Fruit growers spray narrow rows many times a season, and a driver who sits in front of the fan breathes the drift. They need a radio-controlled mist sprayer on rubber tracks, a petrol-electric hybrid with a 300 L tank, which one person steers from clear air. Farm-machinery dealers sell it from a catalogue and service it in their yards with common tools.

It works on wet grass, over prunings and under low branches, in rain, dust and spray liquid, and is hosed down afterwards. Headlands are tight, so it turns on the spot. A dead machine must be towable.

The maker is a general farm-machinery works that casts, machines, forms, cuts, joins and finishes metal, with regular suppliers of mouldings, rubber, drives, fluid fittings and electronics.

| Need | Target or limit |
|---|---|
| Yearly volume | 200 |
| Payload | 300 L, 300 kg |
| Length, width, height | at most 2.3, 1.1, 1.0 m |
| Dry mass | at most 520 kg |
| Mean ground pressure, full | at most 40 kPa |
| Speed on level grass | 3 km/h spraying, 4 km/h travelling |
| Climb, full | 8° steadily at 3 km/h, 20° briefly |
| Hold without power, full | 20° |
| Traction supply and power | 48 V, 2,400 W |
| Spray | 25 L/min at 2 MPa, each side shut off separately |
| Mist reach | 3.5 m to each side |
| Reach to fan and belts | guarded to ISO 13857 |
| Stop | from the machine, from the transmitter, and within 1 s of a lost signal |
| Connections, ISO 228 | G1/2 and G1 at the tank, G1 at the drain |

---

**1. What a full machine asks of its tracks**

I allow 755 kg with a full tank, or 7,407 N. With a rolling resistance of 0.127 and a sprocket radius of 95.5 mm (ten 60 mm pitches a turn), each side needs:
- level grass: 7,407 × 0.127 × 0.0955 / 2 = 45 N m
- 8°: 49 + 45 = 94 N m
- 20°: 121 + 42 = 163 N m
- a turn on the spot: about 142 N m, an estimate to be tested

**2. Keep 300 L low**

A round tank that uses the height limit would be 655 mm in diameter and 0.89 m long. It fits, but the liquid's centre would lie 672 mm up. A faceted tank, 886 mm wide inside, puts it at about 540 mm, which is better on a side slope. The tank is 2 mm stainless steel 304, for the spray liquid. It holds 300 L to the filler neck and 316 L to the roof. Two baffles stop the slosh. It stands on six rubber mounts, with two rubber pads between them.

The tank goes in front, engine and pump behind it, and the fan at the tail, where it draws air from behind. The batteries hang under the tank.

**3. Spread the weight and follow the ground**

Two 150 mm tracks bear over 729 mm between the end rollers: 7,407 / (2 × 0.150 × 0.729) = 34 kPa. Each side has four fixed rollers and two on a rocker. With six fixed rollers, a stone under the middle could lift half the machine on one of them. The rocker swings 10° each way, so its rollers move about 12 mm. The idler slides 50 mm by a screw to tension the track.

**4. Two gear motors, each tied close to its bearing**

One motor with steering brakes can't drive the tracks in opposite directions, so each side has its own 1,200 W motor. Through 30:1 it gives 3.8 × 30 × 0.92 = 105 N m rated, and the controller limits the peak to 200 N m.

The sprocket shaft runs in two self-aligning 2205 bearings, which forgive a welded beam. The gearbox hangs on the shaft, and a torque arm 137 mm long keeps it from turning. A 6 N m brake on the motor's tail holds 180 N m at the sprocket. The motor's peak asks more of the arm's eye: 200 / 0.137 = 1,460 N.

The arm sits on the gearbox face toward the beam, so its eye is 44 mm from the inner bearing. That bearing then takes 1,460 × 156 / 112 = 2.0 kN from the arm. An arm on the far face, 148 mm away, would give 3.4 kN. With track pull I estimate 2.7 kN, against a static rating of about 4.0 kN that the supplier must confirm.

**5. One engine, three belt drives**

The fan takes 2.9 kW, the pump 1.8 kW at 2 MPa and the generator at most 2.9 kW. With 5% belt loss that is 7.6 / 0.95 = 8.0 kW of the engine's 9 kW continuous.

A fan on the crankshaft saves belts, but this impeller at 3,600 r/min would ask 2.9 × 1.47³ = 9.2 kW. Pulleys of 90 and 132 mm slow it to 2,455 r/min. Magnetic clutches free fan and pump while the machine only travels.

Pump and generator each have two narrow XPZ belts. At an assumed 3.8 kW a belt, the pump's pair bears 2 × 3.8 × 0.93 × 0.96 = 6.8 kW, against 2.7 × 1.4 = 3.8 kW at 3 MPa. Jack screws slide engine and pump to set tension; nuts on studs lower the generator.

**6. Turn the air sideways**

Nine blades in a 600 mm duct are to move 12,000 m³/h. A spun cone turns the air into a 102 mm slot of about 0.15 m², so it leaves at 3.3 / 0.15 = 22 m/s. The cone also braces the far end of the fan's bearing housing. Ten vanes join the slot's walls.

Twelve two-headed nozzles stand in the slot. A 45 L/min plunger pump feeds them through one solenoid valve a side; the surplus stirs the tank. Suction and drain hoses have a 25 mm bore, and pressure hoses 8.5 mm.

**7. Let the liquid cool the electronics**

Four 12 V, 20 Ah lead blocks make 48 V. At 3 km/h up 8° the motors draw 94 × 8.7 × 2 / (0.92 × 0.85) = 2.1 kW, taking 0.85 for motor and controller. With 0.2 kW of 12 V loads that is 2.3 of the generator's 2.5 kW, too close on an assumed efficiency: the draw must be measured before release.

Controllers and braking resistors sit under the tank's floor. A controller loses 55 W at 30 A; at an estimated 5 W/K it runs 11 K above the liquid. Control board and panel fill the dry nose, sealed off by a welded end wall. Cables leave by four plugs in the chin, and the loom runs back in a conduit.

One two-channel loop joins two stop buttons, the receiver and the brake-release switch. Opened, it cuts traction, drops the brakes and stops the engine. A hand lever frees both brakes for towing.

**8. A frame that the shop can weld in one jig**

Square tube of 40 mm carries a 5 mm deck. Each track beam has two 6 mm S355 side plates, the inner one welded to four cross tubes. A 4 mm skid plate shields the gear motors.

**Making 200 a year**
- Frame, beams, doors and guards: laser-cut sheet, brake bends and sawn or bent tube, welded where needed and powder coated. Bends stay straight, so no press tools are needed.
- Tank: laser-cut, folded 304, TIG welded. The end wall is welded before back and roof close the tank.
- Rollers, sprocket hubs and shafts: turned C45. Idler hubs: turned S235. Fan hub, bearing housing, engine pulley and generator pulley: turned aluminium 6061-T6. Sprockets: laser-cut 450 HB plate.
- Cone and sump: spun over mandrels, so both widen steadily toward the rim.
- Blades: moulded PA6-GF30; 1,800 a year justify a mould.
- Battery foam: cut on steel-rule dies.
- Bought: engine, pump, generator, gear motors, tracks, bearings, clutches with their pulleys, batteries, valves, nozzles and electronics.

**Assembly and service**
1. Weld and coat the frame; hang the battery tray and fit its four hooks.
2. Fit idlers, rollers, rockers, sprockets, gear motors, then tracks.
3. Bolt on the fan unit, built aside.
4. Fit engine, pump and generator, then belts from the inside out: generator, pump, fan. Close the guards.
5. Lower the tank with its electrics; connect hoses and plugs.
6. Fit skid plate, bumper, brake release, tail pipe and doors.

The doors open 100° for strainer, engine and the belt guards above the deck; the cover of the generator's belts comes off from below. The batteries come down with their tray. Hex, socket and cross-head screws suit common tools.

**Check against the brief**

| Target | Verdict |
|---|---|
| 200 a year | the processes above suit it; hours a machine still to be worked out |
| 300 L, 300 kg | volume met: 300 L to the neck; that mounts, tank floor and frame bear 300 kg isn't shown and must be calculated |
| Size | met: 2.01 × 1.00 × 0.89 m, of 2.3 × 1.1 × 1.0 m |
| Dry mass | estimated at 400 of 520 kg; drives allow 455 kg; to be weighed |
| Ground pressure | met: 34 of 40 kPa mean |
| Speed | met: 3.6 km/h rated for 3, 4.8 at most for 4 |
| Climb | torque suffices by calculation: 94 of 105 N m, and 163 of 200; motor heating, power draw and grip on wet grass to be tested |
| Hold on 20° | brakes suffice: 180 N m against 121; grip on wet grass to be tested |
| 48 V, 2,400 W | met: 4 × 12 = 48 V, and 2 × 1,200 = 2,400 W of motors |
| Spray | 28 L/min estimated, to be tested; separate sides met |
| Reach | to be tested |
| Guards | fan: 8 mm slots stand about 80 mm from the blades at the outlet and 40 mm at the intake, where ISO 13857 asks 20 mm; 10 mm slots would ask 80 mm, which leaves the outlet no margin and the intake too little. That costs some air, since 8 / 11 = 73% of the mesh is open instead of 10 / 13 = 77%; finger reach to sprockets, fan belts and clutch to be tested |
| Stop | loop opens 0.5 s after signal loss; stopping time to be tested, also down 20°, where only 180 − 121 = 59 N m a side is left to slow the machine. Without rolling resistance, 1 m/s then takes 755 × 0.0955 / (2 × 59) = 0.6 s, or 1.1 s in all. That misses 1 s: the receiver's delay must be cut or the speed downhill limited |
| Turning and towing | provided; to be tested |
| Rain, dust, hosing | motors IP65, controllers and plugs IP67; suppliers must still rate brakes, clutches and generator; to be tested |
| Connections | met: G1/2 for return and level switch, G1 for suction and drain |

Trade-offs that I accept:
- The shoes under the gearboxes clear the ground by only 70 mm.
- Brakes of 8 N m would stop the machine sooner, but their 240 N m exceeds the gearbox's 200 N m rating, and a gearbox that breaks on a slope lets the machine run away. With 6 N m it bears 6 × 30 = 180 N m, against 121 on 20°, at the cost of a longer stop, which stays open (see Stop). Its supplier must still confirm the shock load.
- At 3 MPa the engine gives 8.9 of its 9 kW.
- Battery removal needs the tracks on ramps. The tray carries 29 kg of batteries over the fitter, so four hooks under its tabs hold it once its bolts are out. When a jack bears it, their nuts are loosened and they swing aside.
- Belt ratings, foam-seal squeeze and the finish of cut sheet edges need checking on the first machine.

design.py (build123d, millimetres) builds the pieces and their assembly, and ends with product, the parts list, where each made piece names the folder of its shop programs. Its other words: bodies: what moves as one, the first standing still; joins: how the copies of a body hold; joints: a tree, each at 0 in the pose drawn; stops: copies that meet at the end of a range; couples: gears, screws, belts and cables; rolls: how it runs on the floor; cables: drawn only; order: each copy with the way it comes from, and how far; show: about six seconds of the product at work; along: threaded on before the wire is fixed; carries: the load of its use; yearly: how many are made in a year; spec: the ratings, loads, sizes and flows of such a product; drives: what moves each axis; tools: tool points with their payload. Part 1 of 6:

FILE: design.py
"""Radio-controlled orchard mist sprayer on rubber tracks: a petrol-electric hybrid with a 300 L tank.

x points forward, y to the left, z up; the origin is on the ground under the rocker pivots.
"""
import math
from collections import defaultdict, namedtuple
from functools import cache

from build123d import *


X, Y, Z = Vector(1, 0, 0), Vector(0, 1, 0), Vector(0, 0, 1)
SIDES = {"right": -1, "left": 1}
CLEAR = {3: 3.4, 4: 4.5, 5: 5.5, 6: 6.6, 8: 9, 10: 11, 12: 13.5, 16: 16.5}  # clearance holes
PITCH = {3: 0.5, 4: 0.7, 5: 0.8, 6: 1, 8: 1.25, 10: 1.5, 12: 1.75, 16: 2}
SLIP = 0.03  # comes off a shaft that a hub slides on
NIP = 0.02  # comes off the seat of a bearing ring that turns under its load
GRIP = 0.01  # goes on a turning shaft under an inner ring
EASE = 0.01  # comes off a fixed axle under an inner ring
SEAM = 0.2  # play of a boss in the hole that it is welded into
CLINCH_NUTS = {4: (5.4, 7.9, 2), 6: (8.7, 11, 4)}  # hole, body and height
RIVET_NUTS = {6: (9, 15, 6), 8: (11, 17, 7)}  # hole, length, and the depth at which the thread starts
STANDOFF_HOLES = {3: 4.2, 5: 7.1}
WEDGE_WASHER = (10.7, 16.6, 2.5)

# Tracks
TRACK_Y, TRACK_W, TRACK_LINKS = 400, 150, 44
TRACK_T, TRACK_CORD, TREAD_H = 20, 7.5, 12
HORN_GAP, HORN_W, HORN_H = 18, 12, 14
WHEEL_Z, WHEEL_R = 154, 88
SPROCKET_X, IDLER_X = 478, -537
ROLLER_D, ROLLER_W, ROLLER_WAIST = 80, 92, 46
ROLLER_Z = TREAD_H + TRACK_T + ROLLER_D / 2
ROLLER_XS = (-375, -222, 213, 354)
CARRIER_D = 76
CARRIER_Z = WHEEL_Z + WHEEL_R - CARRIER_D / 2
ROCKER_ARM, ROCKER_Z, ROCKER_SWING = 70, 116, 10
ROCKER_STOP_Z, ROCKER_TUBE_D, STOP_SLEEVE_D, STOP_SLEEVE_BORE = 80, 36, 20, 13
BUSH_BORE, BUSH_D, BUSH_L, BUSH_PROUD, BUSH_PLAY = 22, 25, 20, 0.5, 0.06
B6204, B6205, B2205 = (20, 47, 14), (25, 52, 15), (25, 52, 18)  # bore, outside and width of the ball bearings
LIP_SEAL, END_FLOAT = (28, 47, 5), 0.15  # ISO 6194; the float keeps a pair of bearings free of preload
AXLE_SHOULDER = ROLLER_W / 2 - LIP_SEAL[2] - B6204[2]
AXLE_THREAD, AXLE_NUT_ROOM, PIVOT_STUD_L = 16, 27, 184

# Track beams and tensioners
PLATE_T, BEAM_GAP, FORK_GAP = 6, 59, 52  # the gaps are half widths between the plates
BEAM_OUT = BEAM_GAP + PLATE_T
BEAM_TOP, BEAM_REAR, BEAM_KNEE = 160, -338, 263
LOBE_Z, SCALLOP_Z = 45, 82
MUD_WINDOWS, MUD_WINDOW_HALF = [(-184, -124), (35, 125), (160, 248)], 47  # along x, in the beam's top
LEDGE, LEDGE_Z = (140, 10), 150  # the rib under the carrier roller's lug
CAP_D, CAP_PCD, CAP_T, CAP_SPIGOT = 104, 82, 8, 64
FORK_X, FORK_H, FORK_WEB_T = -412, 44, 15
SLIDER_END, SLIDER_NUT_T = -200, 16
GUIDE_FROM, GUIDE_TO, GUIDE_T = -336, -190, 4
GUIDE_BOLTS = [(x, y) for x in (-324, -264) for y in (-44, 44)]
SLIDER_STOP_X, SLIDER_STOP, TENSION_RANGE = -280, 16, (-15, 35)
SCREW_LUG_X, SCREW_LUG_T = -112, 8

# Track drives
SPROCKET_TEETH, SPROCKET_T, SPROCKET_TIP, SPROCKET_PCD = 10, 12, 97.5, 70
SPROCKET_HUB_D, SPROCKET_BORE, SPROCKET_HUB_OUT = 50, 28, 30
IDLER_T, SPACER_L, DRIVE_SEAT = 15, 26, BEAM_OUT - B2205[2]
GEARBOX_W, GEARBOX_HUB_L, INPUT_Z, GEAR_RATIO = 106, 112, 63, 30
DRIVE_HUB_FACE = -BEAM_OUT - SPACER_L  # from the track's middle, outward
GEARBOX_Y = TRACK_Y + DRIVE_HUB_FACE - GEARBOX_HUB_L / 2
GEARBOX_PCD, GEARBOX_TAPPED = 95, 14
TORQUE_EYE_X, TORQUE_EYE_D, TORQUE_EYE_L, TORQUE_ARM_T, TORQUE_LUG_T = 345, 45, 36, 8, 15
TORQUE_BUSH, TORQUE_BUSH_L, TORQUE_BUSH_NIP = (12.2, 18, 33, 36), 40, 0.06  # bore and outside of the inner sleeve, then of the outer one
TORQUE_ARM_Y = GEARBOX_Y + (GEARBOX_W + TORQUE_ARM_T) / 2  # on the face toward the beam, so that it pulls close to the shaft's bearing
TORQUE_LUG_Y = TRACK_Y - BEAM_OUT - TORQUE_LUG_T / 2
TORQUE_EYE_Y = TORQUE_LUG_Y - (TORQUE_LUG_T + TORQUE_BUSH_L) / 2
MOTOR_FLANGE_X, MOTOR_FLANGE, MOTOR_BOLTS, MOTOR_L = -95, 110, 44, 150
MOTOR_RPM, MOTOR_NM, GEAR_YIELD, SPROCKET_PEAK_NM = 4000, 3.8, 0.92, 200  # the top speed; the controllers limit the peak
MOTOR_SHAFT_D, MOTOR_KEY_W, BRAKE_PCD, BRAKE_L = 19, 6, 76, 30
BRAKE_LEVER_R, BRAKE_LEVER_Z, BRAKE_STOP = 95, 16, 23  # where the release cable pulls, and how far from there its sheath ends
RELEASE_AT, RELEASE_PIVOT_H, RELEASE_L, RELEASE_SWING = (-522, 421), 24, 118, 90  # the hand lever on the left rail
RELEASE_STUDS, RELEASE_DRUM_Y, RELEASE_DRUM_D, RELEASE_LUG_X = (22, 42), -19, 20, 52
SHAFT_D, KEY_W, KEY_H, KEY_SUNK = 25, 8, 7, 4  # DIN 6885
LONG_KEY, SHORT_KEY, END_WASHER_T = 50, 28, 5

# Frame
TUBE, FRAME_HALF, FRAME_Z = 40, 435, 340
TUBE_Z = FRAME_Z - TUBE / 2
FRAME_REAR, FRAME_FRONT = -647, 630
SLIDER_Z = BEAM_TOP + TUBE / 2
BAY_TUBE_XS = (FRAME_REAR + TUBE / 2, -250)
DECK_TUBE_XS = (-62, 149, 365, 585)
POST_XS, POST_Y = (BAY_TUBE_XS[1], *DECK_TUBE_XS[:2]), 295
CROSS_TUBE_XS, CROSS_TUBE_Z = (*POST_XS, 295), 120
ARM_Y, NOSE_ARM_Y, NOSE_ARM_END, TAIL_T = 224, 249, 790, 10
DECK_T = 5
DECK_Z = FRAME_Z + DECK_T
BEARER_YS = (-360, -215, 200)  # under the engine and the pump
DECK_WINDOWS = [((-590, -550), (-190, -10)), ((-360, -285), (30, 150)), ((-400, -275), (235, 375)), ((-350, -318), (-55, -5)), ((-350, -318), (-335, -303))]  # for belt, strainer and cables
AIR_SLOTS = [((-281, -270), ys) for ys in ((-335, -240), (-190, 15))]  # in the deck, ahead of the air baffle
MOUNT_XS, MOUNT_Y, MOUNT_H = (-195, 204, 530), 160, 22  # tank mounts
BATTERY, STARTER_BATTERY, TRAY_T, TRAY_HALF, TRAY_BOLT_Y = (77, 181, 167), (134, 89, 167), 3, 234, 263
BATTERY_GAP, TERMINAL, STARTER_TERMINAL, TERMINAL_W, TERMINAL_H = 8, (24, 70), (54, -25), 12, 4
BATTERY_AT = ((BATTERY[0] + BATTERY_GAP) / 2, (BATTERY[1] + 0.5) / 2)
SPACER_SIZE, SPACER_WINDOW, SPACER_RADII = 150, 90, (6, 20)
PACK_Y, STARTER_Y = TRAY_HALF - BATTERY_GAP - BATTERY[1] / 2 - BATTERY_AT[1], STARTER_BATTERY[1] / 2 + BATTERY_GAP - TRAY_HALF
BAR_W, PAD_T, PAD_GAP = 70, 8, 5.5  # the foam under the battery bar, free and squeezed
PAD_L, PAD_R, PAD_HOLE = 2 * (TRAY_HALF - BATTERY_GAP), 6, 8
BAR_ROD_YS, BAR_ROD_L = (-131, PACK_Y), 196
TRAY_X, TRAY_Z = (POST_XS[1] + POST_XS[2]) / 2, CROSS_TUBE_Z - TUBE / 2
TRAY_HANGER_Y, FUSE_REACH, FUSE_STRAP, FUSE_H = 130, 33, 2, 22
TRAY_HOOK_Y = TRAY_HANGER_Y + 36  # 16 mm outside the tray's tabs
SKID_X, SKID_T, SKID_BOLT_YS = DECK_TUBE_XS[-1] + TUBE / 2, 4, (-175, 175)
SKID_KNEE_Z, SKID_HEEL_X, SKID_NOTCH = 200, 565, (140, 228)  # the notch's half width and its lower edge
SKID_HALF, SKID_BELLY_HALF, SHOE_Z, SHOE_LAP, SHOE_RISE_XS = 305, 165, 74, 40, (335, 312)
CABLE_GUARD, CABLE_GUARD_T, CABLE_GUARD_HALF, CABLE_GUARD_XS = [(680, 196), (700, 300), (796, 300), (812, 410)], 2, 150, (725, 770)
FUSE_PANEL_Y, FUSE_PANEL_T, FUSE_BOX_AT, FUSE_BOX = 403, 2, (-305, 417), (120, 90, 34)  # its outer face, behind the left door
BATTERY_SOCKET_AT, FUSE_BOX_LEADS, FUSE_BOX_SCREWS = (-32, 14), (14, -22), [(50, 35), (-50, -35)]  # from the box's middle
STUD_M6_L, STUD_FLANGE, STUD_HOLE = 16, (7.5, 0.8), 8  # ISO 13918 PT; the hole clears its flange
CONDUIT_Y, CONDUIT_FROM, CONDUIT_TO = -60, -275, 390

# Bumper and rear guard
BUMPER_D, BUMPER_Z, BUMPER_PATH = 30, 300, [(862, -485), (935, -410), (935, 410), (862, 485)]
BUMPER_BOLTS = [(808, 329), (836, 345), (838, 313), (864, 284)]
GUARD_D, GUARD_Z, GUARD_HALF, GUARD_CROSS_X, GUARD_END_X = 25, 215, 320, -914, -1046
NOTCH_SHORT = 7  # a notched tube ends so far from the axis of the tube that it meets
ARCH_PATH = [(-150, GUARD_Z + NOTCH_SHORT), (-105, 440), (105, 440), (150, GUARD_Z + NOTCH_SHORT)]

# Tank: the corners of its inside on the left, which are mirrored for the right
TANK_T, BODY_HALF, CREASE_Z = 2, 443, 615
TANK_REAR, TANK_FLOOR, TANK_ROOF, TANK_ROOF_HALF = -222, 345, 752, 380
ROOF_CORNER = Vector(455, TANK_ROOF_HALF, TANK_ROOF)
SHOULDER_CORNER = Vector(622, BODY_HALF, CREASE_Z)
SIDE_TIP = Vector(797, BODY_HALF, 570)
FLOOR_CORNER = Vector(633, BODY_HALF, TANK_FLOOR)
HOOD_CORNER = Vector(712, 287, 698)
BROW_CORNER = Vector(824, 290, 609)
CHIN_CORNER = Vector(800, 385, 424)
TANK_TOP = TANK_ROOF + TANK_T
TANK_END_X, BAFFLE_XS, BAFFLE_TOP = 700, MOUNT_XS[1:], 575
SUMP_X, SUMP_Y, SUMP_DEPTH, SUMP_RADII = 262, 70, 40, (40, 60, 78)  # its bottom, mouth and flange
SOCKETS = {"suction": (SUMP_Y, 510), "return": (165, 400), "level": (235, 420)}  # y and z in the tank's back
FOOT_H, PICKUP_D, PICKUP_WALL, PICKUP_LIFT = 12, 38, 1.5, 12
SMALL_SOCKET, LARGE_SOCKET = (30, 20), (42, 22)  # diameter and length
DRAIN_Y, DRAIN_DROP, DRAIN_TAIL, DRAIN_X, DRAIN_OUTLET = 0, 24, 50, 597, (48, 50)  # the outlet lies so far ahead of the bracket, and below the hose
SUMP_Z = TANK_FLOOR - TANK_T - SUMP_DEPTH
DRAIN_Z = SUMP_Z - LARGE_SOCKET[1] - DRAIN_DROP
G_QUARTER, G_HALF, G_ONE = (13.157, 1.337), (20.955, 1.814), (33.249, 2.309)  # ISO 228: diameter and pitch
FILLER_X, FILLER_D, LID_D, LID_T = 115, 280, 360, 5
NECK_H = 25  # the neck's lower edge marks 300 L
LID_SEAL_T, LID_GAP, LID_SEAL_RADII = 10, 7, (153, 161)  # the foam, free and squeezed
LID_PIN_X, LID_PIN_L, LID_LUG_Y, KNUCKLE_D = -135, 230, 100, 14
LID_Z = TANK_TOP + LID_GAP
LID_TOP = LID_Z + LID_T
LID_PIN_Z = LID_TOP + KNUCKLE_D / 2
CATCH_X, CATCH_L, CATCH_T = 322, 90, 4
HANDLE_X, HANDLE_L, HANDLE_H, HANDLE_SCREWS = 48, 210, 36, (-56, 88)
BREATHER_AT = (85, 95)

# Control box in the tank's nose
HATCH, HATCH_LID = (440, 136), (484, 176)
HATCH_SEAL_T, HATCH_GAP = 6, 4  # the foam, free and squeezed
HATCH_SCREWS = [(u, v) for u in (-230, -78, 78, 230) for v in (-78, 78)]
BOSS_L, CHASSIS, CHASSIS_T, CHASSIS_Z = 12, (430, 126), 3, 517
CHASSIS_X = TANK_END_X + TANK_T + BOSS_L
CHASSIS_BOLTS = [(u, v) for u in (-205, 205) for v in (-52, 52)]
BOARD, BOARD_T, BOARD_U, BOARD_LIFT = (190, 104), 1.6, 0, 7
BOARD_HOLES = [(u, v) for u in (-90, 0, 90) for v in (-47, 47)]
BOARD_ROW = 42  # the plugs stand in two rows, so far below and above the middle
LOW_PLUGS = {name: 20 * k - 70 for k, name in enumerate(("right brake", "left brake", "engine", "fan clutch", "pump clutch", "right valve", "left valve", "level"))}
HIGH_PLUGS = {"right controller": -70, "receiver": -52, "contactor": -38, "start": -24, "power": -10, "throttle": 10, "left controller": 36, "supply": 70}
CHASSIS_UNITS = {"Contactor": [(-183, 0)], "Stop relay": [(128, 0)], "Converter": [(183, 0)]}
UNIT_SCREWS = {"Motor controller": 58, "Braking resistor": 102, "Contactor": 36, "Stop relay": 36, "Converter": 36, "Engine relays": 36}  # from the middle to each ear's hole
PANEL = {"receiver": (-180, 22), "charge": (-130, 0), "display": (-62, 0), "start": (0, 0), "power": (36, 0), "stop": (82, 0), "loop fuse": (60, 44), "fuse": (128, 0), "breaker": (185, 0)}
CHIN_X, CHIN_YS, CHIN_THREAD, PLUG_THREAD = 752, {"right": -118, "loom": -40, "mains": 40, "left": 118}, (40, 1.5), (36, 1.5)
SOCKET_IN, PLUG_OUT, PLUG_REACH = 14, 40, 45
WEEP_X, WEEP_D = 710, 8  # at the lowest point of the box

# Drive electronics under the tank's floor, which the liquid cools
COOLED_X, COOLED_YS = 445, {"Motor controller": 82, "Braking resistor": 270}
CONTROLLER_W, CONTROLLER_H, CONTROLLER_BOX_H, RESISTOR_W, RESISTOR_H = 100, 26, 64, 80, 15

# Engine bay
BAY_REAR, BAY_FRONT, BAY_ROOF, DOOR_T = -652, -227, 800, 2
DOOR_SECTION = [(70, BAY_ROOF - DOOR_T), (200, BAY_ROOF - DOOR_T), (TANK_ROOF_HALF, 755), (BODY_HALF, CREASE_Z), (BODY_HALF, FRAME_Z + 2)]
HOOP_T, SPINE_T, SPINE_HALF, SPINE_REAR = 3, 3, 68, -615
HOOP_SCREWS = [(y, TUBE_Z) for y in (-375, -343, 343, 375)]
FRONT_OPENING = [(347, 712), (397, 605), (397, 420)]  # y and z of the hoops' inner edges
REAR_OPENING = [(240, 705), (304, 590), (304, 385)]
SPINE_SCREWS = [(x, y) for x in (-603, -243) for y in (-18, 18)]
HINGE_XS, HINGE_Y, HINGE_LIFT, HINGE_L, DOOR_SWING = (-550, -292), 69, 8, 95, 100
HINGE_HOLES = [(-30, 22), (30, 22)]
LATCH_X, LATCH_Z, LATCH_SIZE, LATCH_CUP, LATCH_SCREWS = -429, 400, 86, 66, 38
KEEPER, CAM_T, CAM_L, CAM_PLAY = 20, 3, 54, 1
STARTER_SLOT_X, STARTER_SLOT_W, STARTER_SLOT_Z = -280, 58, (468, 604)
VENT, VENT_PITCH = (19, 7), 27
SIDE_STOP_Y, SIDE_STOP_Z = 431, 570  # the stop button in the left door's slot

# Engine, pump and generator
CRANK_Y, CRANK_Z, ENGINE_FACE_X, CRANK_END_X = -220, 478, -552, -640
ENGINE_BOLTS = [(x, CRANK_Y + y) for x in (-505, -385) for y in (-85, 85)]
ENGINE_SLIDE, PUMP_SLIDE = (-18, 22), (-20, 27)  # along y, to fit and tension the belts, as ISO 155 asks
ENGINE_FOOT_HALF, PUMP_FOOT_IN, JACK_H, JACK_L, JACK_LUG_T = 102, 42, 9, 70, 10
JACKS = [(x, CRANK_Y + ENGINE_FOOT_HALF, -1, ENGINE_SLIDE[1]) for x in (-505, -385)]  # x and y of the tip, the way it pushes, and its run back
BLOWER_X, RECOIL_D, ROPE_GUIDE, AIR_INLET = 267, 190, (285, -68, 50), (286, 195)  # on the engine
BAFFLE_X, BAFFLE_YS, BAFFLE_ROOF, BAFFLE_FRONT, BAFFLE_WING = ENGINE_FACE_X + BLOWER_X + 3.5, (-410, 20), 604, TANK_REAR - 1, 31
BAFFLE_BOLTS, RELAY_AT = [(BAFFLE_X - 15, y) for y in (-388, 3)], (-375, 420)
BAFFLE_STUD, BAFFLE_GROMMET, GROMMET_HOLE = (-250, BAFFLE_YS[1] + 15), (-329, 372), 10
HEAD_TOP, CYLINDER_LEAN, STAY_X = 250, 25, 150  # on the engine
SILENCER_PORT, EXHAUST_BOLTS = (61, 262, 232), (-23, 23)  # on the engine
EXHAUST_D, EXHAUST_END, EXHAUST_SLOT_W, EXHAUST_SLOT_Z = 28, (-330, 435), 56, (712, 676)
STAY_Y, HEAT_SLEEVE_BORE, HEAT_SLEEVE_D, HEAT_SLEEVE_L = 250, 27, 34, 120  # the sleeve is drawn unstretched
PUMP_Y, PUMP_Z, PUMP_FACE_X = 145, 502, -556  # its pulley stands clear of the deck, so that the belts pass
PUMP_BOLTS = [(x, y) for x in (-530, -445) for y in (135, 260)]
JACKS += [(x, PUMP_Y - PUMP_FOOT_IN, 1, -PUMP_SLIDE[0]) for x in (-530, -445)]
GENERATOR_Z, GENERATOR_TOP, GENERATOR_FOOT, STUD_L = 205, 290, 10, 100  # it rises 15 and sinks 26 on its studs
GENERATOR_STUDS = [(x, y) for x in (-515, -415) for y in (-92, 92)]
SHIELD_SECTION = [(64, FRAME_Z - 2), (64, 150), (36, 118), (-45, 118), (-193, 290), (-193, FRAME_Z - 2)]  # y and z, round the generator's belt
SHIELD_XS, SHIELD_STUDS = (-613, -553), [(-630, y) for y in (-150, 20)]
ENGINE_PULLEY_D, FAN_PULLEY_D, PUMP_PULLEY_D = 90, 132, 265  # datum diameters
BeltSection = namedtuple("BeltSection", "width above below angle height")  # the groove about its datum line, and the belt's height
SECTION_B, SECTION_SPZ = BeltSection(14, 3.5, 11, 34, 11), BeltSection(8.5, 2, 9, 38, 8)  # ISO 4183: B for the fan, SPZ for pump and generator
SPZ_PITCH, SPZ_EDGE = 12, 7  # ISO 4183: from a groove's middle to the next, and to the rim's face
SPZ_RIM_W, PUMP_RIM_BORE = SPZ_PITCH + 2 * SPZ_EDGE, 234
PULLEY_REAR_X, PULLEY_STEP_X, PULLEY_FRONT_X, GENERATOR_PULLEY_L = -665, -621, -556, 38
FAN_BELT_XS = (-652.5, -633.5)
GENERATOR_BELT_XS, PUMP_BELT_XS = ([PULLEY_FRONT_X - SPZ_EDGE - k * SPZ_PITCH for k in grooves] for grooves in ((0, 1), (2, 3)))
ENGINE_RPM, ENGINE_NM, ENGINE_PEAK_NM = 3600, 24, 30
PUMP_FOOT, PUMP_HEAD_X, VALVE_L = 14, 132, 88
NIPPLE_END, NIPPLE_HEX, SWIVEL_DEPTH = 13, 8, 11
SWIVEL_LIFT = NIPPLE_HEX + NIPPLE_END - SWIVEL_DEPTH
HOSE_D, HOSE_BORE, FERRULE_D, FERRULE_L, SUCTION_D, SUCTION_BORE = 14, 8.5, 18, 12, 31, 25
JET_L, BARB_L, SPIGOT_X = 38, 24, 120
COCK_L, STRAINER_ELBOW, STRAINER_TAIL = 56, 92, 50  # the strainer's sizes count from the mouth of its swivel nut
RELIEF_AT, RELIEF_OUTLET = (104, 155, 46), (54, 68)  # the relief valve on the pump's head, and its outlet
PUMP_PORTS = {"suction": (90, -90), "right": (176, 18), "left": (134, 18)}  # y and z from its shaft

# Fan
FAN_Z, RING_R, RING_T = 535, 350, 3
BULKHEAD_X, RING_X = -688, -790  # the two faces of the outlet slot
DUCT_R, DUCT_T, DUCT_END, RIM_R = 300, 2, -965, 328
RING_CORNER, RING_FOOT = (312, 292), (255, 215)
SLOT_FLOOR = [(312, 332), (130, 227)]
SLOT_DRAINS, SLOT_DRAIN_D = [(110, SLOT_FLOOR[1][1])], 8
VANE_ANGLES, VANE_W = (-15, 3, 21, 39, 57), 54
NOZZLE_ANGLES, NOZZLE_R = (-24, -6, 12, 30, 48, 66), 315
TAIL_BOLTS, GUARD_BOLTS = [(ARM_Y, 372)], [(ARM_Y - 20, 245), (ARM_Y + 20, 245)]
TIES = [(-110, 772), (110, 772)]
FOOT_RAIL, FOOT_RAIL_AT, FOOT_RAIL_END = 20, (296, 303), -926
STAY_FOOT_XS, STAY_BOLT_X, STAY_W, STAY_LIP, STAY_ANGLE = (-924, -882), -892, 20, 22, -28
HOUSING_D, HOUSING_L, HOUSING_PCD = 80, 160, 66
CONE_T, CONE_PROFILE = 1.5, [(90, 0), (128, 92), (178, 140), (236, HOUSING_L), (262, HOUSING_L)]  # radius and depth of its inside
CONE_PCD, CONE_HOLE = 500, B6205[1] + 2  # the hole is clear of the floating bearing
FAN_SHAFT_X, COLLAR_L, BEARING_FLOAT = -630, 8, 1.5
BLADES, BLADE_PITCH, BLADE_TIP, BLADE_ROOT_D = 9, 38, 292, 20  # the pitch is that of the root
HUB_D, HUB_BORE, HUB_PCD, HUB_HALF, HUB_WEB, HUB_BOSS, HUB_SLIT = 200, 144, 176, 23, 8, 24, 0.2
HUB_FLAT, HUB_CORNER_R = 73, 8  # from the axis to the flat under each blade's collar
IMPELLER_X = BULKHEAD_X - HOUSING_L - COLLAR_L - HUB_BOSS - HUB_HALF
GRILLE_WIRE, GRILLE_PITCH, GRILLE_FROM, GRILLE_RINGS, GRILLE_ARMS, GRILLE_BOLT_R = 3, 11, 56, 23, 8, 314
MESH_GAP, MESH_BAR, MESH_SPOKE = 8, 3, 8  # ISO 13857: an 8 mm slot stands 20 mm or more from the blades
OUTLET_GUARD_RADII, OUTLET_GUARD_BOLT_R = (122, 290), 282
CLUTCH_ARM = 88
BELT_GUARD_T, BELT_GUARD_L, HOOD_TABS, HOOD_TAB = 1.5, 63, (1, 2, 3), 26
BELT_HOOD = [(-292, 458), (-292, 525), (-45, 645), (45, 645), (92, 602)]  # y and z
BELT_PAN = [(-292, 455), (-254, 412), (92, 412), (92, 599)]
PULLEY_GUARD_Y, PULLEY_GUARD_ZS, PULLEY_GUARD_XS = 315, (420, PUMP_Z + 144), (-620, -558.5)
PULLEY_GUARD_BOLTS, PULLEY_GUARD_LAP = [(335, 450), (335, 520)], (-590, -105)


# ---------------------------------------------------------------- Shapes that many pieces share

def on(x, y, z, axis=Z, across=None):
    """A place whose z points along axis."""
    axis = Vector(axis).normalized()
    return Location(Plane((x, y, z), x_dir=across or (Z if abs(axis.X) > 0.9 else X), z_dir=axis))


def ring_of(radius, count, start=0.0):
    return [polar(radius, start + 360 * k / count) for k in range(count)]


def polar(radius, degrees):
    return radius * math.cos(math.radians(degrees)), radius * math.sin(math.radians(degrees))


def both_sides(points):
    """The points of the left half and, backward, their mirror images."""
    return [*points, *[(-u, v) for u, v in reversed(points)]]


def right(point):
    return Vector(point.X, -point.Y, point.Z)


def outline(points, radius=0.0, plane=Plane.XY):
    """A polygon with rounded corners."""
    if sum(a[0] * b[1] - a[1] * b[0] for a, b in zip(points, [*points[1:], points[0]])) < 0:
        points = points[::-1]
    with BuildSketch(plane) as sketch:
        Polygon(*points, align=None)
        if radius:
            fillet(sketch.vertices(), radius)
    return sketch.sketch


def half_section(points):
    """The section of a round piece about z, from (radius, z) corners."""
    return outline(points, plane=Plane.XZ)


def stepped(outside, inside=(), edge=0.5, ends=None):
    """The section of a turned piece: rows of (diameter, from, to), with every outer corner chamfered."""
    start, end = outside[0][1], outside[-1][2]
    points = [(d / 2, z) for d, *span in outside for z in span]
    points += [(d / 2, z) for d, *span in reversed(inside) for z in reversed(span)] or [(0, end), (0, start)]
    corners = []
    for a, b, c in zip([points[-1], *points], points, [*points[1:], points[0]]):
        back, ahead = Vector(*a) - Vector(*b), Vector(*c) - Vector(*b)
        size = ends if ends and b[1] in (start, end) else edge
        if b[0] and ahead.cross(back).Z > 0 and min(back.length, ahead.length) > 2 * size > 0:
            corners += [(b[0] + way.X * size, b[1] + way.Y * size) for way in (back.normalized(), ahead.normalized())]
        else:
            corners.append(b)
    return half_section(corners)


def turned(outside, inside=(), edge=0.5, ends=None):
    with BuildPart() as part:
        revolve(stepped(outside, inside, edge, ends), Axis.Z)
    return part.part


def tap_drill(d, depth):
    """Diameter and depth of the hole under a blind thread."""
    return round(d - PITCH[d] + 0.04, 1), depth + 3 * PITCH[d]


def tapped(d, depth):
    """The room of a blind thread, down from z = 0."""
    core, deep = tap_drill(d, depth)
    with BuildPart() as part:
        revolve(half_section([(0, 0), (d / 2, 0), (d / 2, -depth), (core / 2, -depth), (core / 2, -deep), (0, -deep - 0.3 * core)]), Axis.Z)
    return part.part


def key_seat(d, middle, length):
    """The room of a DIN 6885 A key in a shaft along z, on its +x side."""
    with BuildPart() as part:
        with BuildSketch(Plane.YZ.offset(d / 2 - KEY_SUNK)):
            with Locations((0, middle)):
                SlotOverall(length, KEY_W, rotation=90)
        extrude(amount=KEY_H)
    return part.part


def keyway_top(bore):
    return bore / 2 + KEY_H - KEY_SUNK + 0.3


def keyway(bore, start, end):
    """The room of a DIN 6885 keyway in a hub, on its +x side."""
    return Solid.make_box(keyway_top(bore), KEY_W, end - start, Plane((0, -KEY_W / 2, start)))


def block(xs, ys, zs, radius=0.0, along=Axis.Z):
    """A box between two values of x, y and z, with its edges along one axis rounded."""
    solid = Solid.make_box(xs[1] - xs[0], ys[1] - ys[0], zs[1] - zs[0], Plane((xs[0], ys[0], zs[0])))
    return solid.fillet(radius, solid.edges().filter_by(along)) if radius else solid


def rod(d, start, way, length):
    return Solid.make_cylinder(d / 2, length, Plane(start, z_dir=way))


def hexagon(flats, start, height):
    with BuildPart() as part:
        with BuildSketch(Plane.XY.offset(start)):
            RegularPolygon(flats / 2, 6, major_radius=False)
        extrude(amount=height)
    return part.part


def facing(points):
    return sum(((a - points[0]).cross(b - points[0]) for a, b in zip(points, points[1:])), Vector()).normalized()


def trimmed(points, origin, way):
    """What is left of a polygon on one side of a line."""
    kept = []
    for a, b in zip(points, [*points[1:], points[0]]):
        u, v = (a - origin).dot(way), (b - origin).dot(way)
        kept += [a] * (u > 0) + ([a + (b - a) * (u / (u - v))] if u * v < 0 else [])
    return kept


def folded(facets, thickness, outward, radius=None):
    """One sheet, bent along the edges that its facets share. The metal lies on the outward side of the first facet."""
    facets, radius = [[Vector(p) for p in facet] for facet in facets], radius or thickness
    sides = lambda facet: list(zip(facet, [*facet[1:], facet[0]]))
    if facing(facets[0]).dot(outward) < 0:
        facets[0].reverse()
    folds = []
    for k, facet in enumerate(facets[1:], 1):
        j, p, q = next((j, p, q) for j in range(k) for p, q in sides(facets[j]) if p in facet and q in facet)
        if (p, q) in sides(facet):
            facet.reverse()
        folds.append((j, k, p, (q - p).normalized()))
    normals, bends = [facing(facet) for facet in facets], []
    for j, k, p, line in folds:
        angle = normals[j].get_angle(normals[k])
        into_j, into_k = normals[j].cross(line), line.cross(normals[k])
        reach = -radius if into_k.dot(normals[j]) < 0 else radius + thickness
        setback = abs(reach) * math.tan(math.radians(angle / 2))
        facets[j], facets[k] = trimmed(facets[j], p + into_j * setback, into_j), trimmed(facets[k], p + into_k * setback, into_k)
        spans = [[(v - p).dot(line) for v in facets[i] if abs((v - p).dot(way) - setback) < 1e-6] for i, way in ((j, into_j), (k, into_k))]
        a, b = (p + into_j * setback + line * s for s in (max(map(min, spans)), min(map(max, spans))))
        edge = Face(Wire.make_polygon([a, b, b + normals[j] * thickness, a + normals[j] * thickness]))
        bends.append(Solid.revolve(edge, angle, Axis(a + normals[j] * reach, normals[j].cross(normals[k]))))
    flats = [Solid.extrude(Face(Wire.make_polygon(facet)), normal * thickness) for facet, normal in zip(facets, normals)]
    return flats[0].fuse(*bends, *flats[1:], tol=1e-5).clean()


def strips(section, start, end):
    """The facets of a sheet that has one (y, z) section from x = start to end."""
    return [[(start, *a), (end, *a), (end, *b), (start, *b)] for a, b in zip(section, section[1:])]


def square_tube(size, wall, length):
    """Cold-formed square tube along z, about its middle."""
    with BuildPart() as part:
        with BuildSketch():
            RectangleRounded(size, size, 2 * wall)
            RectangleRounded(size - 2 * wall, size - 2 * wall, wall, mode=Mode.SUBTRACT)
        extrude(amount=length / 2, both=True)
    return part.part


def bent_tube(points, d, wall, radius):
    with BuildPart() as part:
        with BuildLine() as path:
            FilletPolyline(*points, radius=radius)
        with BuildSketch(Plane(points[0], z_dir=Vector(points[1]) - Vector(points[0]))):
            Circle(d / 2)
            Circle(d / 2 - wall, mode=Mode.SUBTRACT)
        sweep(path=path.wire())
    return part.part


def hose(points):
    return bent_tube(points, HOSE_D, (HOSE_D - HOSE_BORE) / 2, 3 * HOSE_D)


def hose_socket(mouth, way):
    """The room of a hose in a ferrule that opens along way."""
    return rod(HOSE_D, mouth, -Vector(way), FERRULE_L)


def spun_inside(profile, radii):
    """The inside of a spun piece, from the middle of its flat end to its rim."""
    with BuildLine() as line:
        FilletPolyline((0, 0), *profile, radius=radii)
    return line.wire()


def spun(inside, thickness):
    outside = inside.offset_2d(thickness, side=Side.RIGHT, closed=True)
    rim = Plane(inside.position_at(1), z_dir=-inside.tangent_at(1))
    with BuildPart() as part:
        with BuildSketch(Plane.XZ):
            add(Face(outside))
            split(bisect_by=Plane.YZ)
            split(bisect_by=rim)
        revolve(axis=Axis.Z)
    return part.part


def plain_tube(d, wall, length):
    with BuildPart() as part:
        with BuildSketch():
            Circle(d / 2)
            Circle(d / 2 - wall, mode=Mode.SUBTRACT)
        extrude(amount=length)
    return part.part


def loop_round(wheels):
    """The lines and arcs of a belt round (u, v, radius) wheels, which are listed anticlockwise."""
    normals = []
    for (u, v, r), (u2, v2, r2) in zip(wheels, [*wheels[1:], wheels[0]]):
        normals.append(math.degrees(math.atan2(v2 - v, u2 - u) - math.acos((r - r2) / math.hypot(u2 - u, v2 - v))))
    edges, rim = [], lambda wheel, angle: Vector(*wheel[:2]) + Vector(*polar(wheel[2], angle))
    for k, wheel in enumerate(wheels):
        start, wrap = normals[k - 1], (normals[k] - normals[k - 1]) % 360
        edges.append(Edge.make_three_point_arc(*[rim(wheel, start + wrap * share) for share in (0, 0.5, 1)]))
        edges.append(Edge.make_line(rim(wheel, normals[k]), rim(wheels[(k + 1) % len(wheels)], normals[k])))
    return Wire(edges)


# ---------------------------------------------------------------- Frame

def make_side_rail():
    """Along z; its front end is cut back under the tank's chin."""
    length = FRAME_FRONT - FRAME_REAR
    with BuildPart() as part:
        add(square_tube(TUBE, 3, length))
        split(bisect_by=Plane((0, 0, (length - TUBE) / 2), z_dir=(1, 0, -1)))
    return part.part


def make_deck_tube():
    return square_tube(TUBE, 2, 2 * (FRAME_HALF - TUBE))


def nut_tube(tube, places, thread):
    """A tube with holes for rivet nuts in its +y wall."""
    with BuildPart() as part:
        add(tube)
        with Locations(*[on(0, TUBE / 2, z, Y) for z in places]):
            Hole(RIVET_NUTS[thread][0] / 2, depth=4)
    return part.part


def make_front_tube():
    """Carries the skid plate."""
    return nut_tube(make_deck_tube(), SKID_BOLT_YS, 8)


def make_bay_tube():
    """Carries the deck and a hoop."""
    return nut_tube(square_tube(TUBE, 3, 2 * (FRAME_HALF - TUBE)), [y for y, _ in HOOP_SCREWS], 6)


def make_cross_tube():
    return square_tube(TUBE, 3, 2 * (TRACK_Y - BEAM_OUT))


def make_tray_tube():
    """Carries the battery tray or the skid plate."""
    return nut_tube(make_cross_tube(), (-TRAY_HANGER_Y, TRAY_HANGER_Y), 8)


def make_bearer():
    """Stiffens the deck, so that the engine's bounce lies above twice its speed."""
    return square_tube(TUBE, 2, BAY_TUBE_XS[1] - BAY_TUBE_XS[0] - TUBE)


def make_post():
    return square_tube(TUBE, 3, TUBE_Z - CROSS_TUBE_Z - TUBE)


NOSE_ARM_X = (NOSE_ARM_END + SKID_X) / 2


def make_nose_arm():
    """Carries the bumper and the cable guard."""
    return nut_tube(square_tube(TUBE, 3, NOSE_ARM_END - SKID_X), [x - NOSE_ARM_X for x in CABLE_GUARD_XS], 6)


def make_tail_arm():
    return square_tube(TUBE, 3, FRAME_REAR - BULKHEAD_X - RING_T - TAIL_T)


def make_tail_plate():
    """Carries the fan unit."""
    holes = [(y - ARM_Y, z - TUBE_Z) for y, z in TAIL_BOLTS + GUARD_BOLTS]
    with BuildPart() as part:
        extrude(outline(both_sides([(36, -92), (36, -56), (26, -30), (26, 30), (16, 68)]), 6), TAIL_T)
        with Locations(*holes):
            Hole(CLEAR[10] / 2)
    return part.part


def make_beam_plate():
    """A side of a track beam: lobes with open slots for the axles, arches for the rocker, a lug for the carrier roller, a nose for a bearing cap."""
    (rear, second, third, front), nose_r = ROLLER_XS, CAP_D / 2 + 2
    lobe = lambda x: [(x - 48, SCALLOP_Z), (x - 25, LOBE_Z), (x + 25, LOBE_Z), (x + 48, SCALLOP_Z)]
    chin, brow = Vector(*polar(nose_r, -66)), Vector(*polar(nose_r, 103))
    with BuildPart() as part:
        with BuildSketch():
            add(outline([(rear - 48, ROLLER_Z), *lobe(rear)[1:], *lobe(second), (-40, SCALLOP_Z), (-22, 62), (22, 62), (40, SCALLOP_Z), *lobe(third), *lobe(front)[:3],
                         (SPROCKET_X + chin.X, WHEEL_Z + chin.Y), (SPROCKET_X + brow.X, WHEEL_Z + brow.Y), (BEAM_KNEE, BEAM_TOP), (BEAM_REAR, BEAM_TOP)], 8))
            with Locations((SPROCKET_X, WHEEL_Z)):
                Circle(nose_r)
            with Locations((0, CARRIER_Z - 30)):
                SlotCenterToCenter(60, 36, rotation=90)
            with Locations((-ROCKER_ARM + 6, ROLLER_Z + 2), (ROCKER_ARM - 6, ROLLER_Z + 2)):
                Circle(43, mode=Mode.SUBTRACT)
            with Locations(*[(x, ROLLER_Z - 20) for x in ROLLER_XS]):
                SlotCenterToCenter(40, CLEAR[AXLE_THREAD], rotation=90, mode=Mode.SUBTRACT)
        extrude(amount=PLATE_T)
        with Locations((0, CARRIER_Z)):
            Hole(CLEAR[12] / 2)
        with Locations((0, ROCKER_Z)):
            Hole(CLEAR[AXLE_THREAD] / 2)
        with Locations((0, ROCKER_STOP_Z)):
            Hole(CLEAR[12] / 2)
        with Locations((SPROCKET_X, WHEEL_Z)):
            Hole((CAP_SPIGOT + 0.4) / 2)
            with Locations(*ring_of(CAP_PCD / 2, 6)):
                Hole(8 / 2)
    return part.part


def make_beam_top():
    """Soil that the track carries up falls through its windows."""
    with BuildPart() as part:
        add(block((BEAM_REAR + 2, BEAM_KNEE), (-BEAM_GAP, BEAM_GAP), (-PLATE_T, 0)))
        add([block(xs, (-MUD_WINDOW_HALF, MUD_WINDOW_HALF), (-PLATE_T, 0), 8) for xs in MUD_WINDOWS], mode=Mode.SUBTRACT)
        with Locations(*GUIDE_BOLTS):
            Hole(CLEAR[8] / 2)
    return part.part


def make_beam_ledge():
    """Stiffens the outer beam plate under the carrier roller's lug; y = 0 is the plate's face."""
    half, width = LEDGE[0] / 2, LEDGE[1]
    with BuildPart() as part:
        extrude(outline(both_sides([(half, 0), (half, width - 4), (half - 4, width)])), PLATE_T)
    return part.part


def make_torque_lug():
    """Welded in the corner of the front cross tube and a beam; about the eye of a torque arm."""
    back = CROSS_TUBE_XS[-1] + TUBE / 2 - TORQUE_EYE_X
    with BuildPart() as part:
        extrude(outline([(back, -14), (0, -18), (10, -18), (19, -8), (19, 8), (10, 18), (0, 18), (back, 14)]), TORQUE_LUG_T)
        Hole(12 / 2)
    return part.part


def make_jack_lug():
    """About its screw, which pushes the engine or the pump along the deck."""
    with BuildPart() as part:
        extrude(outline(both_sides([(18, -JACK_H), (18, 2), (8, 12)])), JACK_LUG_T)
        Hole(8 / 2)
    return part.part


def make_screw_lug():
    with BuildPart() as part:
        extrude(outline(both_sides([(36, -TUBE / 2), (36, -8), (16, 24)])), SCREW_LUG_T)
        Hole(CLEAR[16] / 2)
    return part.part


def make_deck_plate():
    """The floor of the bay. Engine and pump slide in its slots to tension their belts."""
    with BuildPart() as part:
        add(block((FRAME_REAR + 5, BAY_TUBE_XS[1] + 15), (-FRAME_HALF + 25, FRAME_HALF - 25), (0, DECK_T), 10))
        add([block(xs, ys, (0, DECK_T), 12) for xs, ys in DECK_WINDOWS], mode=Mode.SUBTRACT)
        add([block(xs, ys, (0, DECK_T), 4) for xs, ys in AIR_SLOTS], mode=Mode.SUBTRACT)
        with Locations(*BAFFLE_BOLTS):
            Hole(6 / 2)
        with BuildSketch():
            for bolts, (start, end) in ((ENGINE_BOLTS, ENGINE_SLIDE), (PUMP_BOLTS, PUMP_SLIDE)):
                with Locations(*[(x, y + (start + end) / 2) for x, y in bolts]):
                    SlotCenterToCenter(end - start, CLEAR[10], rotation=90)
        extrude(amount=DECK_T, mode=Mode.SUBTRACT)
    return part.part


def make_weld_stud():
    flange, high = STUD_FLANGE
    return turned([(flange, 0, high), (6, high, STUD_M6_L)], edge=0)


def make_generator_shield():
    """The back of the cover round the generator's belts; its flange hangs on two studs under the bay tube."""
    x, top = SHIELD_XS[0], FRAME_Z - TUBE
    left, right_y, toe = SHIELD_SECTION[0][0], SHIELD_SECTION[-1][0], SHIELD_STUDS[0][0] - 12
    wall = [(x, y, z) for y, z in ((left, top), *SHIELD_SECTION[1:-1], (right_y, top))]
    with BuildPart() as part:
        add(folded([wall, [wall[0], wall[-1], (toe, right_y, top), (toe, left, top)]], BELT_GUARD_T, -X))
        with Locations(*[(u, v, top) for u, v in SHIELD_STUDS]):
            Hole(STUD_HOLE / 2, depth=3)
    return part.part


def make_generator_pan():
    """Welded to the shield; it shuts the belts in from below and from both sides, and drains at its bottom."""
    rear, front = SHIELD_XS
    with BuildPart() as part:
        add(folded(strips(SHIELD_SECTION, rear, front - 1), BELT_GUARD_T, -Y))
        add(block((rear, BAY_TUBE_XS[0] + TUBE / 2 + 2), (-FRAME_HALF, FRAME_HALF), (FRAME_Z - TUBE - 4, FRAME_Z)), mode=Mode.SUBTRACT)
        with Locations(*[((rear + front) / 2, y, SHIELD_SECTION[2][1]) for y in (-20, 10)]):
            Hole(8 / 2, depth=3)
    return part.part

def make_generator_front():
    """Welded under the deck, between generator and pulley; the shaft rises into its slot."""
    with BuildPart() as part:
        with BuildSketch():
            add(outline([(y, FRAME_Z if z > FRAME_Z - TUBE else z) for y, z in SHIELD_SECTION]))
            with Locations((0, GENERATOR_Z - 45)):
                SlotCenterToCenter(120, 44, rotation=90, mode=Mode.SUBTRACT)
        extrude(amount=BELT_GUARD_T)
    return part.part


def make_fuse_panel():
    """Stands on the deck and carries the fuse box and the batteries' socket; about the box's middle."""
    with BuildPart() as part:
        with BuildSketch():
            add(outline(both_sides([(FUSE_BOX[0] / 2 + 4, DECK_Z - FUSE_BOX_AT[1]), (FUSE_BOX[0] / 2 + 4, FUSE_BOX[1] / 2), (FUSE_BOX[0] / 2, FUSE_BOX[1] / 2 + 4)])))
            with Locations(FUSE_BOX_LEADS):
                RectangleRounded(50, 34, 6, mode=Mode.SUBTRACT)
        extrude(amount=FUSE_PANEL_T)
        with Locations(BATTERY_SOCKET_AT):
            Hole((CHIN_THREAD[0] + 0.5) / 2)
        with Locations(*FUSE_BOX_SCREWS):
            Hole(CLEAR[4] / 2)
    return part.part


def make_fuse_box():
    """Its back lies on the panel, at z = 0. The socket opens into it, and the leads leave through a sealed boss."""
    # Fuses, bars and shunt under its lid are left out
    (width, height, depth), (u, v) = FUSE_BOX, FUSE_BOX_LEADS
    with BuildPart() as part:
        add([block((-width / 2, width / 2), (-height / 2, height / 2), (-depth, 0), 5), block((u - 24, u + 24), (v - 16, v + 16), (0, FUSE_PANEL_T + 3), 6)])
        add([rod(54, (*BATTERY_SOCKET_AT, 0), -Z, depth - 4), *[rod(4, (*at, 0), -Z, 10) for at in FUSE_BOX_SCREWS]], mode=Mode.SUBTRACT)
    return part.part


def make_tank_pad():
    """Bears the tank's floor between its mounts."""
    with BuildPart() as part:
        add(block((-13, 13), (-TANK_ROOF_HALF, TANK_ROOF_HALF), (0, TANK_FLOOR - TANK_T - FRAME_Z), 3))
    return part.part


def make_battery_tray():
    """Hangs under two cross tubes; with their plug undone and the tracks on ramps, it comes down with its batteries."""
    half, top = (POST_XS[2] - POST_XS[1] - TUBE) / 2 - 1, BATTERY[2] + PAD_GAP
    tab, tab_half = half + TUBE, TRAY_HANGER_Y + 20
    floor = [(x, y, 0) for x, y in both_sides([(half, -TRAY_HALF), (half, -tab_half), (tab, -tab_half), (tab, tab_half), (half, tab_half), (half, TRAY_HALF)])]
    walls = [strips([(side * TRAY_HALF, 0), (side * TRAY_HALF, top), (side * (TRAY_BOLT_Y + 16), top)], -half, half) for side in SIDES.values()]
    with BuildPart() as part:
        add(folded([floor, *walls[0], *walls[1]], TRAY_T, -Z))
        with Locations((0, -TRAY_BOLT_Y), (0, TRAY_BOLT_Y), *tray_hangers()):
            Hole(CLEAR[8] / 2)
        with Locations(*bar_rods()):
            Hole(CLEAR[6] / 2)
    return part.part


def tray_hangers():
    return [(x - TRAY_X, side * TRAY_HANGER_Y) for x in POST_XS[1:] for side in SIDES.values()]


def make_tray_hook():
    """About its stud. Its lip lies 1 mm under a tab of the battery tray, and swings aside once its nut is loose."""
    with BuildPart() as part:
        add(folded(strips([(-10, 0), (10, 0), (14, 4), (26, 4)], -10, 10), TRAY_T, Z))
        Hole(STUD_HOLE / 2)
    return part.part


def hook_places(x):
    """Under a cross tube, looking down, with y toward the tray's tab."""
    return [on(x, side * TRAY_HOOK_Y, TRAY_Z, -Z, X * side) for side in SIDES.values()]


def bar_rods():
    return [(0, y) for y in BAR_ROD_YS]


def make_battery_bar():
    """Seats on the tray's flanges; two rods between the rows of blocks draw it flat on its pad."""
    with BuildPart() as part:
        with BuildSketch():
            RectangleRounded(BAR_W, 2 * TRAY_BOLT_Y + 32, 6)
        extrude(amount=TRAY_T)
        with Locations((0, -TRAY_BOLT_Y), (0, TRAY_BOLT_Y)):
            Hole(CLEAR[8] / 2)
        with Locations(*bar_rods()):
            Hole(CLEAR[6] / 2)
    return part.part


def make_battery_pad():
    """Foam under the bar, which presses on all five blocks even if their heights are slightly off."""
    with BuildPart() as part:
        with BuildSketch():
            RectangleRounded(BAR_W, PAD_L, PAD_R)
        extrude(amount=PAD_T)
        with Locations(*bar_rods()):
            Hole(PAD_HOLE / 2)
    return part.part


def make_battery_spacer():
    """Foam between the rows and at both ends of the tray; it gives to blocks that are up to 2 mm over size."""
    with BuildPart() as part:
        with BuildSketch():
            RectangleRounded(SPACER_SIZE, SPACER_SIZE, SPACER_RADII[0])
            RectangleRounded(SPACER_WINDOW, SPACER_WINDOW, SPACER_RADII[1], mode=Mode.SUBTRACT)
        extrude(amount=BATTERY_GAP)
    return part.part


def make_skid_plate():
    """Shields the gearboxes. It bears on the front tube and slopes back to a belly that a cross tube props; cables and drain lie in its notch."""
    half, tab, under, (notch, sill) = SKID_HALF, NOSE_ARM_Y - 28, FRAME_Z - TUBE - 3, SKID_NOTCH
    face = [(SKID_X, y, z) for y, z in both_sides([(half, SKID_KNEE_Z), (half, under), (tab, under), (tab, FRAME_Z - 4), (notch, FRAME_Z - 4), (notch, sill)])]
    heel = [(SKID_HEEL_X, y, TRAY_Z) for y in (half, SKID_BELLY_HALF, -SKID_BELLY_HALF, -half)]
    belly = [*heel[1:3], *[(CROSS_TUBE_XS[-1] - TUBE / 2, y, TRAY_Z) for y in (-SKID_BELLY_HALF, SKID_BELLY_HALF)]]
    with BuildPart() as part:
        add(folded([face, [face[-1], face[0], *heel], belly], SKID_T, X, radius=2 * SKID_T))
        with Locations(*[on(SKID_X, y, TUBE_Z, X) for y in SKID_BOLT_YS], *[on(CROSS_TUBE_XS[-1], side * TRAY_HANGER_Y, TRAY_Z) for side in SIDES.values()]):
            Hole(CLEAR[8] / 2, depth=2 * SKID_T)
    return part.part


def make_skid_shoe():
    """Laps the skid plate's slope, passes 6 mm under a gearbox and rises to the cross tube, which props it."""
    rise = Vector(SKID_X - SKID_HEEL_X, 0, SKID_KNEE_Z - TRAY_Z).normalized()
    heel, half = Vector(SKID_HEEL_X, 0, TRAY_Z) + Y.cross(rise) * SKID_T, (SKID_HALF - SKID_BELLY_HALF) / 2
    path = [heel + rise * SHOE_LAP, heel + rise * ((SHOE_Z - heel.Z) / rise.Z), *[Vector(x, 0, z) for x, z in zip((*SHOE_RISE_XS, CROSS_TUBE_XS[-1] - TUBE / 2), (SHOE_Z, TRAY_Z, TRAY_Z))]]
    with BuildPart() as part:
        add(folded([[a - Y * half, a + Y * half, b + Y * half, b - Y * half] for a, b in zip(path, path[1:])], SKID_T, X, radius=1.5 * SKID_T))
    return part.part


def make_drain_bracket():
    """Welded under the front tube; about the drain valve."""
    with BuildPart() as part:
        extrude(outline(both_sides([(26, FRAME_Z - TUBE - DRAIN_Z), (26, -13), (13, -26)])), SKID_T)
        Hole((G_ONE[0] + 0.75) / 2)
    return part.part


def cable_guard_bolts():
    return [(x, side * NOSE_ARM_Y) for x in CABLE_GUARD_XS for side in SIDES.values()]


def make_cable_guard():
    """Keeps prunings off the plugs and cables under the chin, and off the drain valve behind its apron; it hangs under the nose arms by two wings."""
    ramp, floor, front = ([(x, y, z) for (x, z), y in zip((a, a, b, b), (CABLE_GUARD_HALF * side for side in (-1, 1, 1, -1)))] for a, b in zip(CABLE_GUARD, CABLE_GUARD[1:]))
    rear, fore, tip = CABLE_GUARD_XS[0] - 14, CABLE_GUARD_XS[1] + 14, NOSE_ARM_Y + 16
    wing = [(x, y, FRAME_Z - TUBE) for x, y in ((rear, CABLE_GUARD_HALF), (rear, tip), (fore, tip), (fore, CABLE_GUARD_HALF))]
    with BuildPart() as part:
        add(folded([[*floor[:2], *wing, *floor[2:], *[(x, -y, z) for x, y, z in reversed(wing)]], ramp, front], CABLE_GUARD_T, -Z))
        with Locations(*[on(x, y, FRAME_Z - TUBE) for x, y in cable_guard_bolts()]):
            Hole(CLEAR[6] / 2, depth=3)
    return part.part


def make_mount_lug():
    with BuildPart() as part:
        extrude(outline([(-35, -40), (12, -28), (28, -14), (28, 14), (12, 28), (-35, 40)]), PLATE_T)
        Hole(CLEAR[10] / 2)
    return part.part


def make_latch_keeper():
    """The door shuts on one side of it, and the latch's cam turns in behind the other."""
    return square_tube(KEEPER, 2, 70)


def make_conduit():
    with BuildPart() as part:
        with BuildSketch():
            RectangleRounded(20, 40, 3)
            RectangleRounded(17, 37, 1.5, mode=Mode.SUBTRACT)
        extrude(amount=CONDUIT_TO - CONDUIT_FROM)
    return part.part


def make_conduit_bush():
    """Keeps the loom off the conduit's edge; z = 0 is the conduit's end."""
    with BuildPart() as part:
        add([block((-8.55, 8.55), (-18.55, 18.55), (-12, 0), 1.55), block((-10, 10), (-20, 20), (0, 2), 3)])
        add(block((-7.5, 7.5), (-17.5, 17.5), (-12, 2), 3), mode=Mode.SUBTRACT)
    return part.part


# ---------------------------------------------------------------- Bumper and rear guard

def make_bumper_bracket():
    """With a tie-down eye under it."""
    with BuildPart() as part:
        extrude(outline([(712, 282), (752, 272), (757, 232), (789, 232), (794, 268), (872, 262), (896, 298), (904, 446), (914, 462), (903, 473),
                         (876, 459), (854, 462), (842, 400), (800, 352), (760, 334), (712, 334)], 4), PLATE_T)
        with Locations(*BUMPER_BOLTS):
            Hole(CLEAR[10] / 2)
        with Locations((773, 250)):
            Hole(14 / 2)
    return part.part


def make_bumper_cheek():
    with BuildPart() as part:
        extrude(outline([(792, 318), (792, 342), (838, 364), (880, 438), (916, 460), (918, 345), (932, 322), (926, 282), (890, 282), (868, 264), (846, 272), (824, 302)], 4), PLATE_T)
        with Locations(*BUMPER_BOLTS, (904, 353)):
            Hole(CLEAR[10] / 2)
        with Locations((BUMPER_PATH[1][0], BUMPER_Z)):
            Hole(BUMPER_D / 2 + 0.1)
        with BuildSketch():
            with Locations((900, 383), (884, 343)):
                SlotOverall(24, 13, rotation=70)
        extrude(amount=PLATE_T, mode=Mode.SUBTRACT)
    return part.part


def bumper_points():
    return [(x - BUMPER_PATH[1][0], y, 0) for x, y in BUMPER_PATH]


def make_bumper_tube():
    return bent_tube(bumper_points(), BUMPER_D, 2, 2 * BUMPER_D)


def guard_points():
    start = BULKHEAD_X - TAIL_T
    return [(x - start, y, 0) for y, x in both_sides([(GUARD_HALF, start), (GUARD_HALF, GUARD_CROSS_X - 31), (GUARD_HALF - 85, GUARD_END_X)])]


def make_guard_hoop():
    return bent_tube(guard_points(), GUARD_D, 2, 2 * GUARD_D)


def make_guard_bar():
    with BuildPart() as part:
        with BuildSketch():
            Circle(GUARD_D / 2)
            Circle(GUARD_D / 2 - 2, mode=Mode.SUBTRACT)
        extrude(amount=GUARD_HALF - NOTCH_SHORT, both=True)
        with Locations(*[on(0, 0, side * GUARD_HALF, X) for side in SIDES.values()]):
            Hole(GUARD_D / 2)
    return part.part


def arch_points():
    return [(0, y, z - GUARD_Z) for y, z in ARCH_PATH]


def make_guard_arch():
    with BuildPart() as part:
        add(bent_tube(arch_points(), GUARD_D, 2, 2 * GUARD_D))
        with Locations(on(0, 0, 0, Y)):
            Hole(GUARD_D / 2)
    return part.part
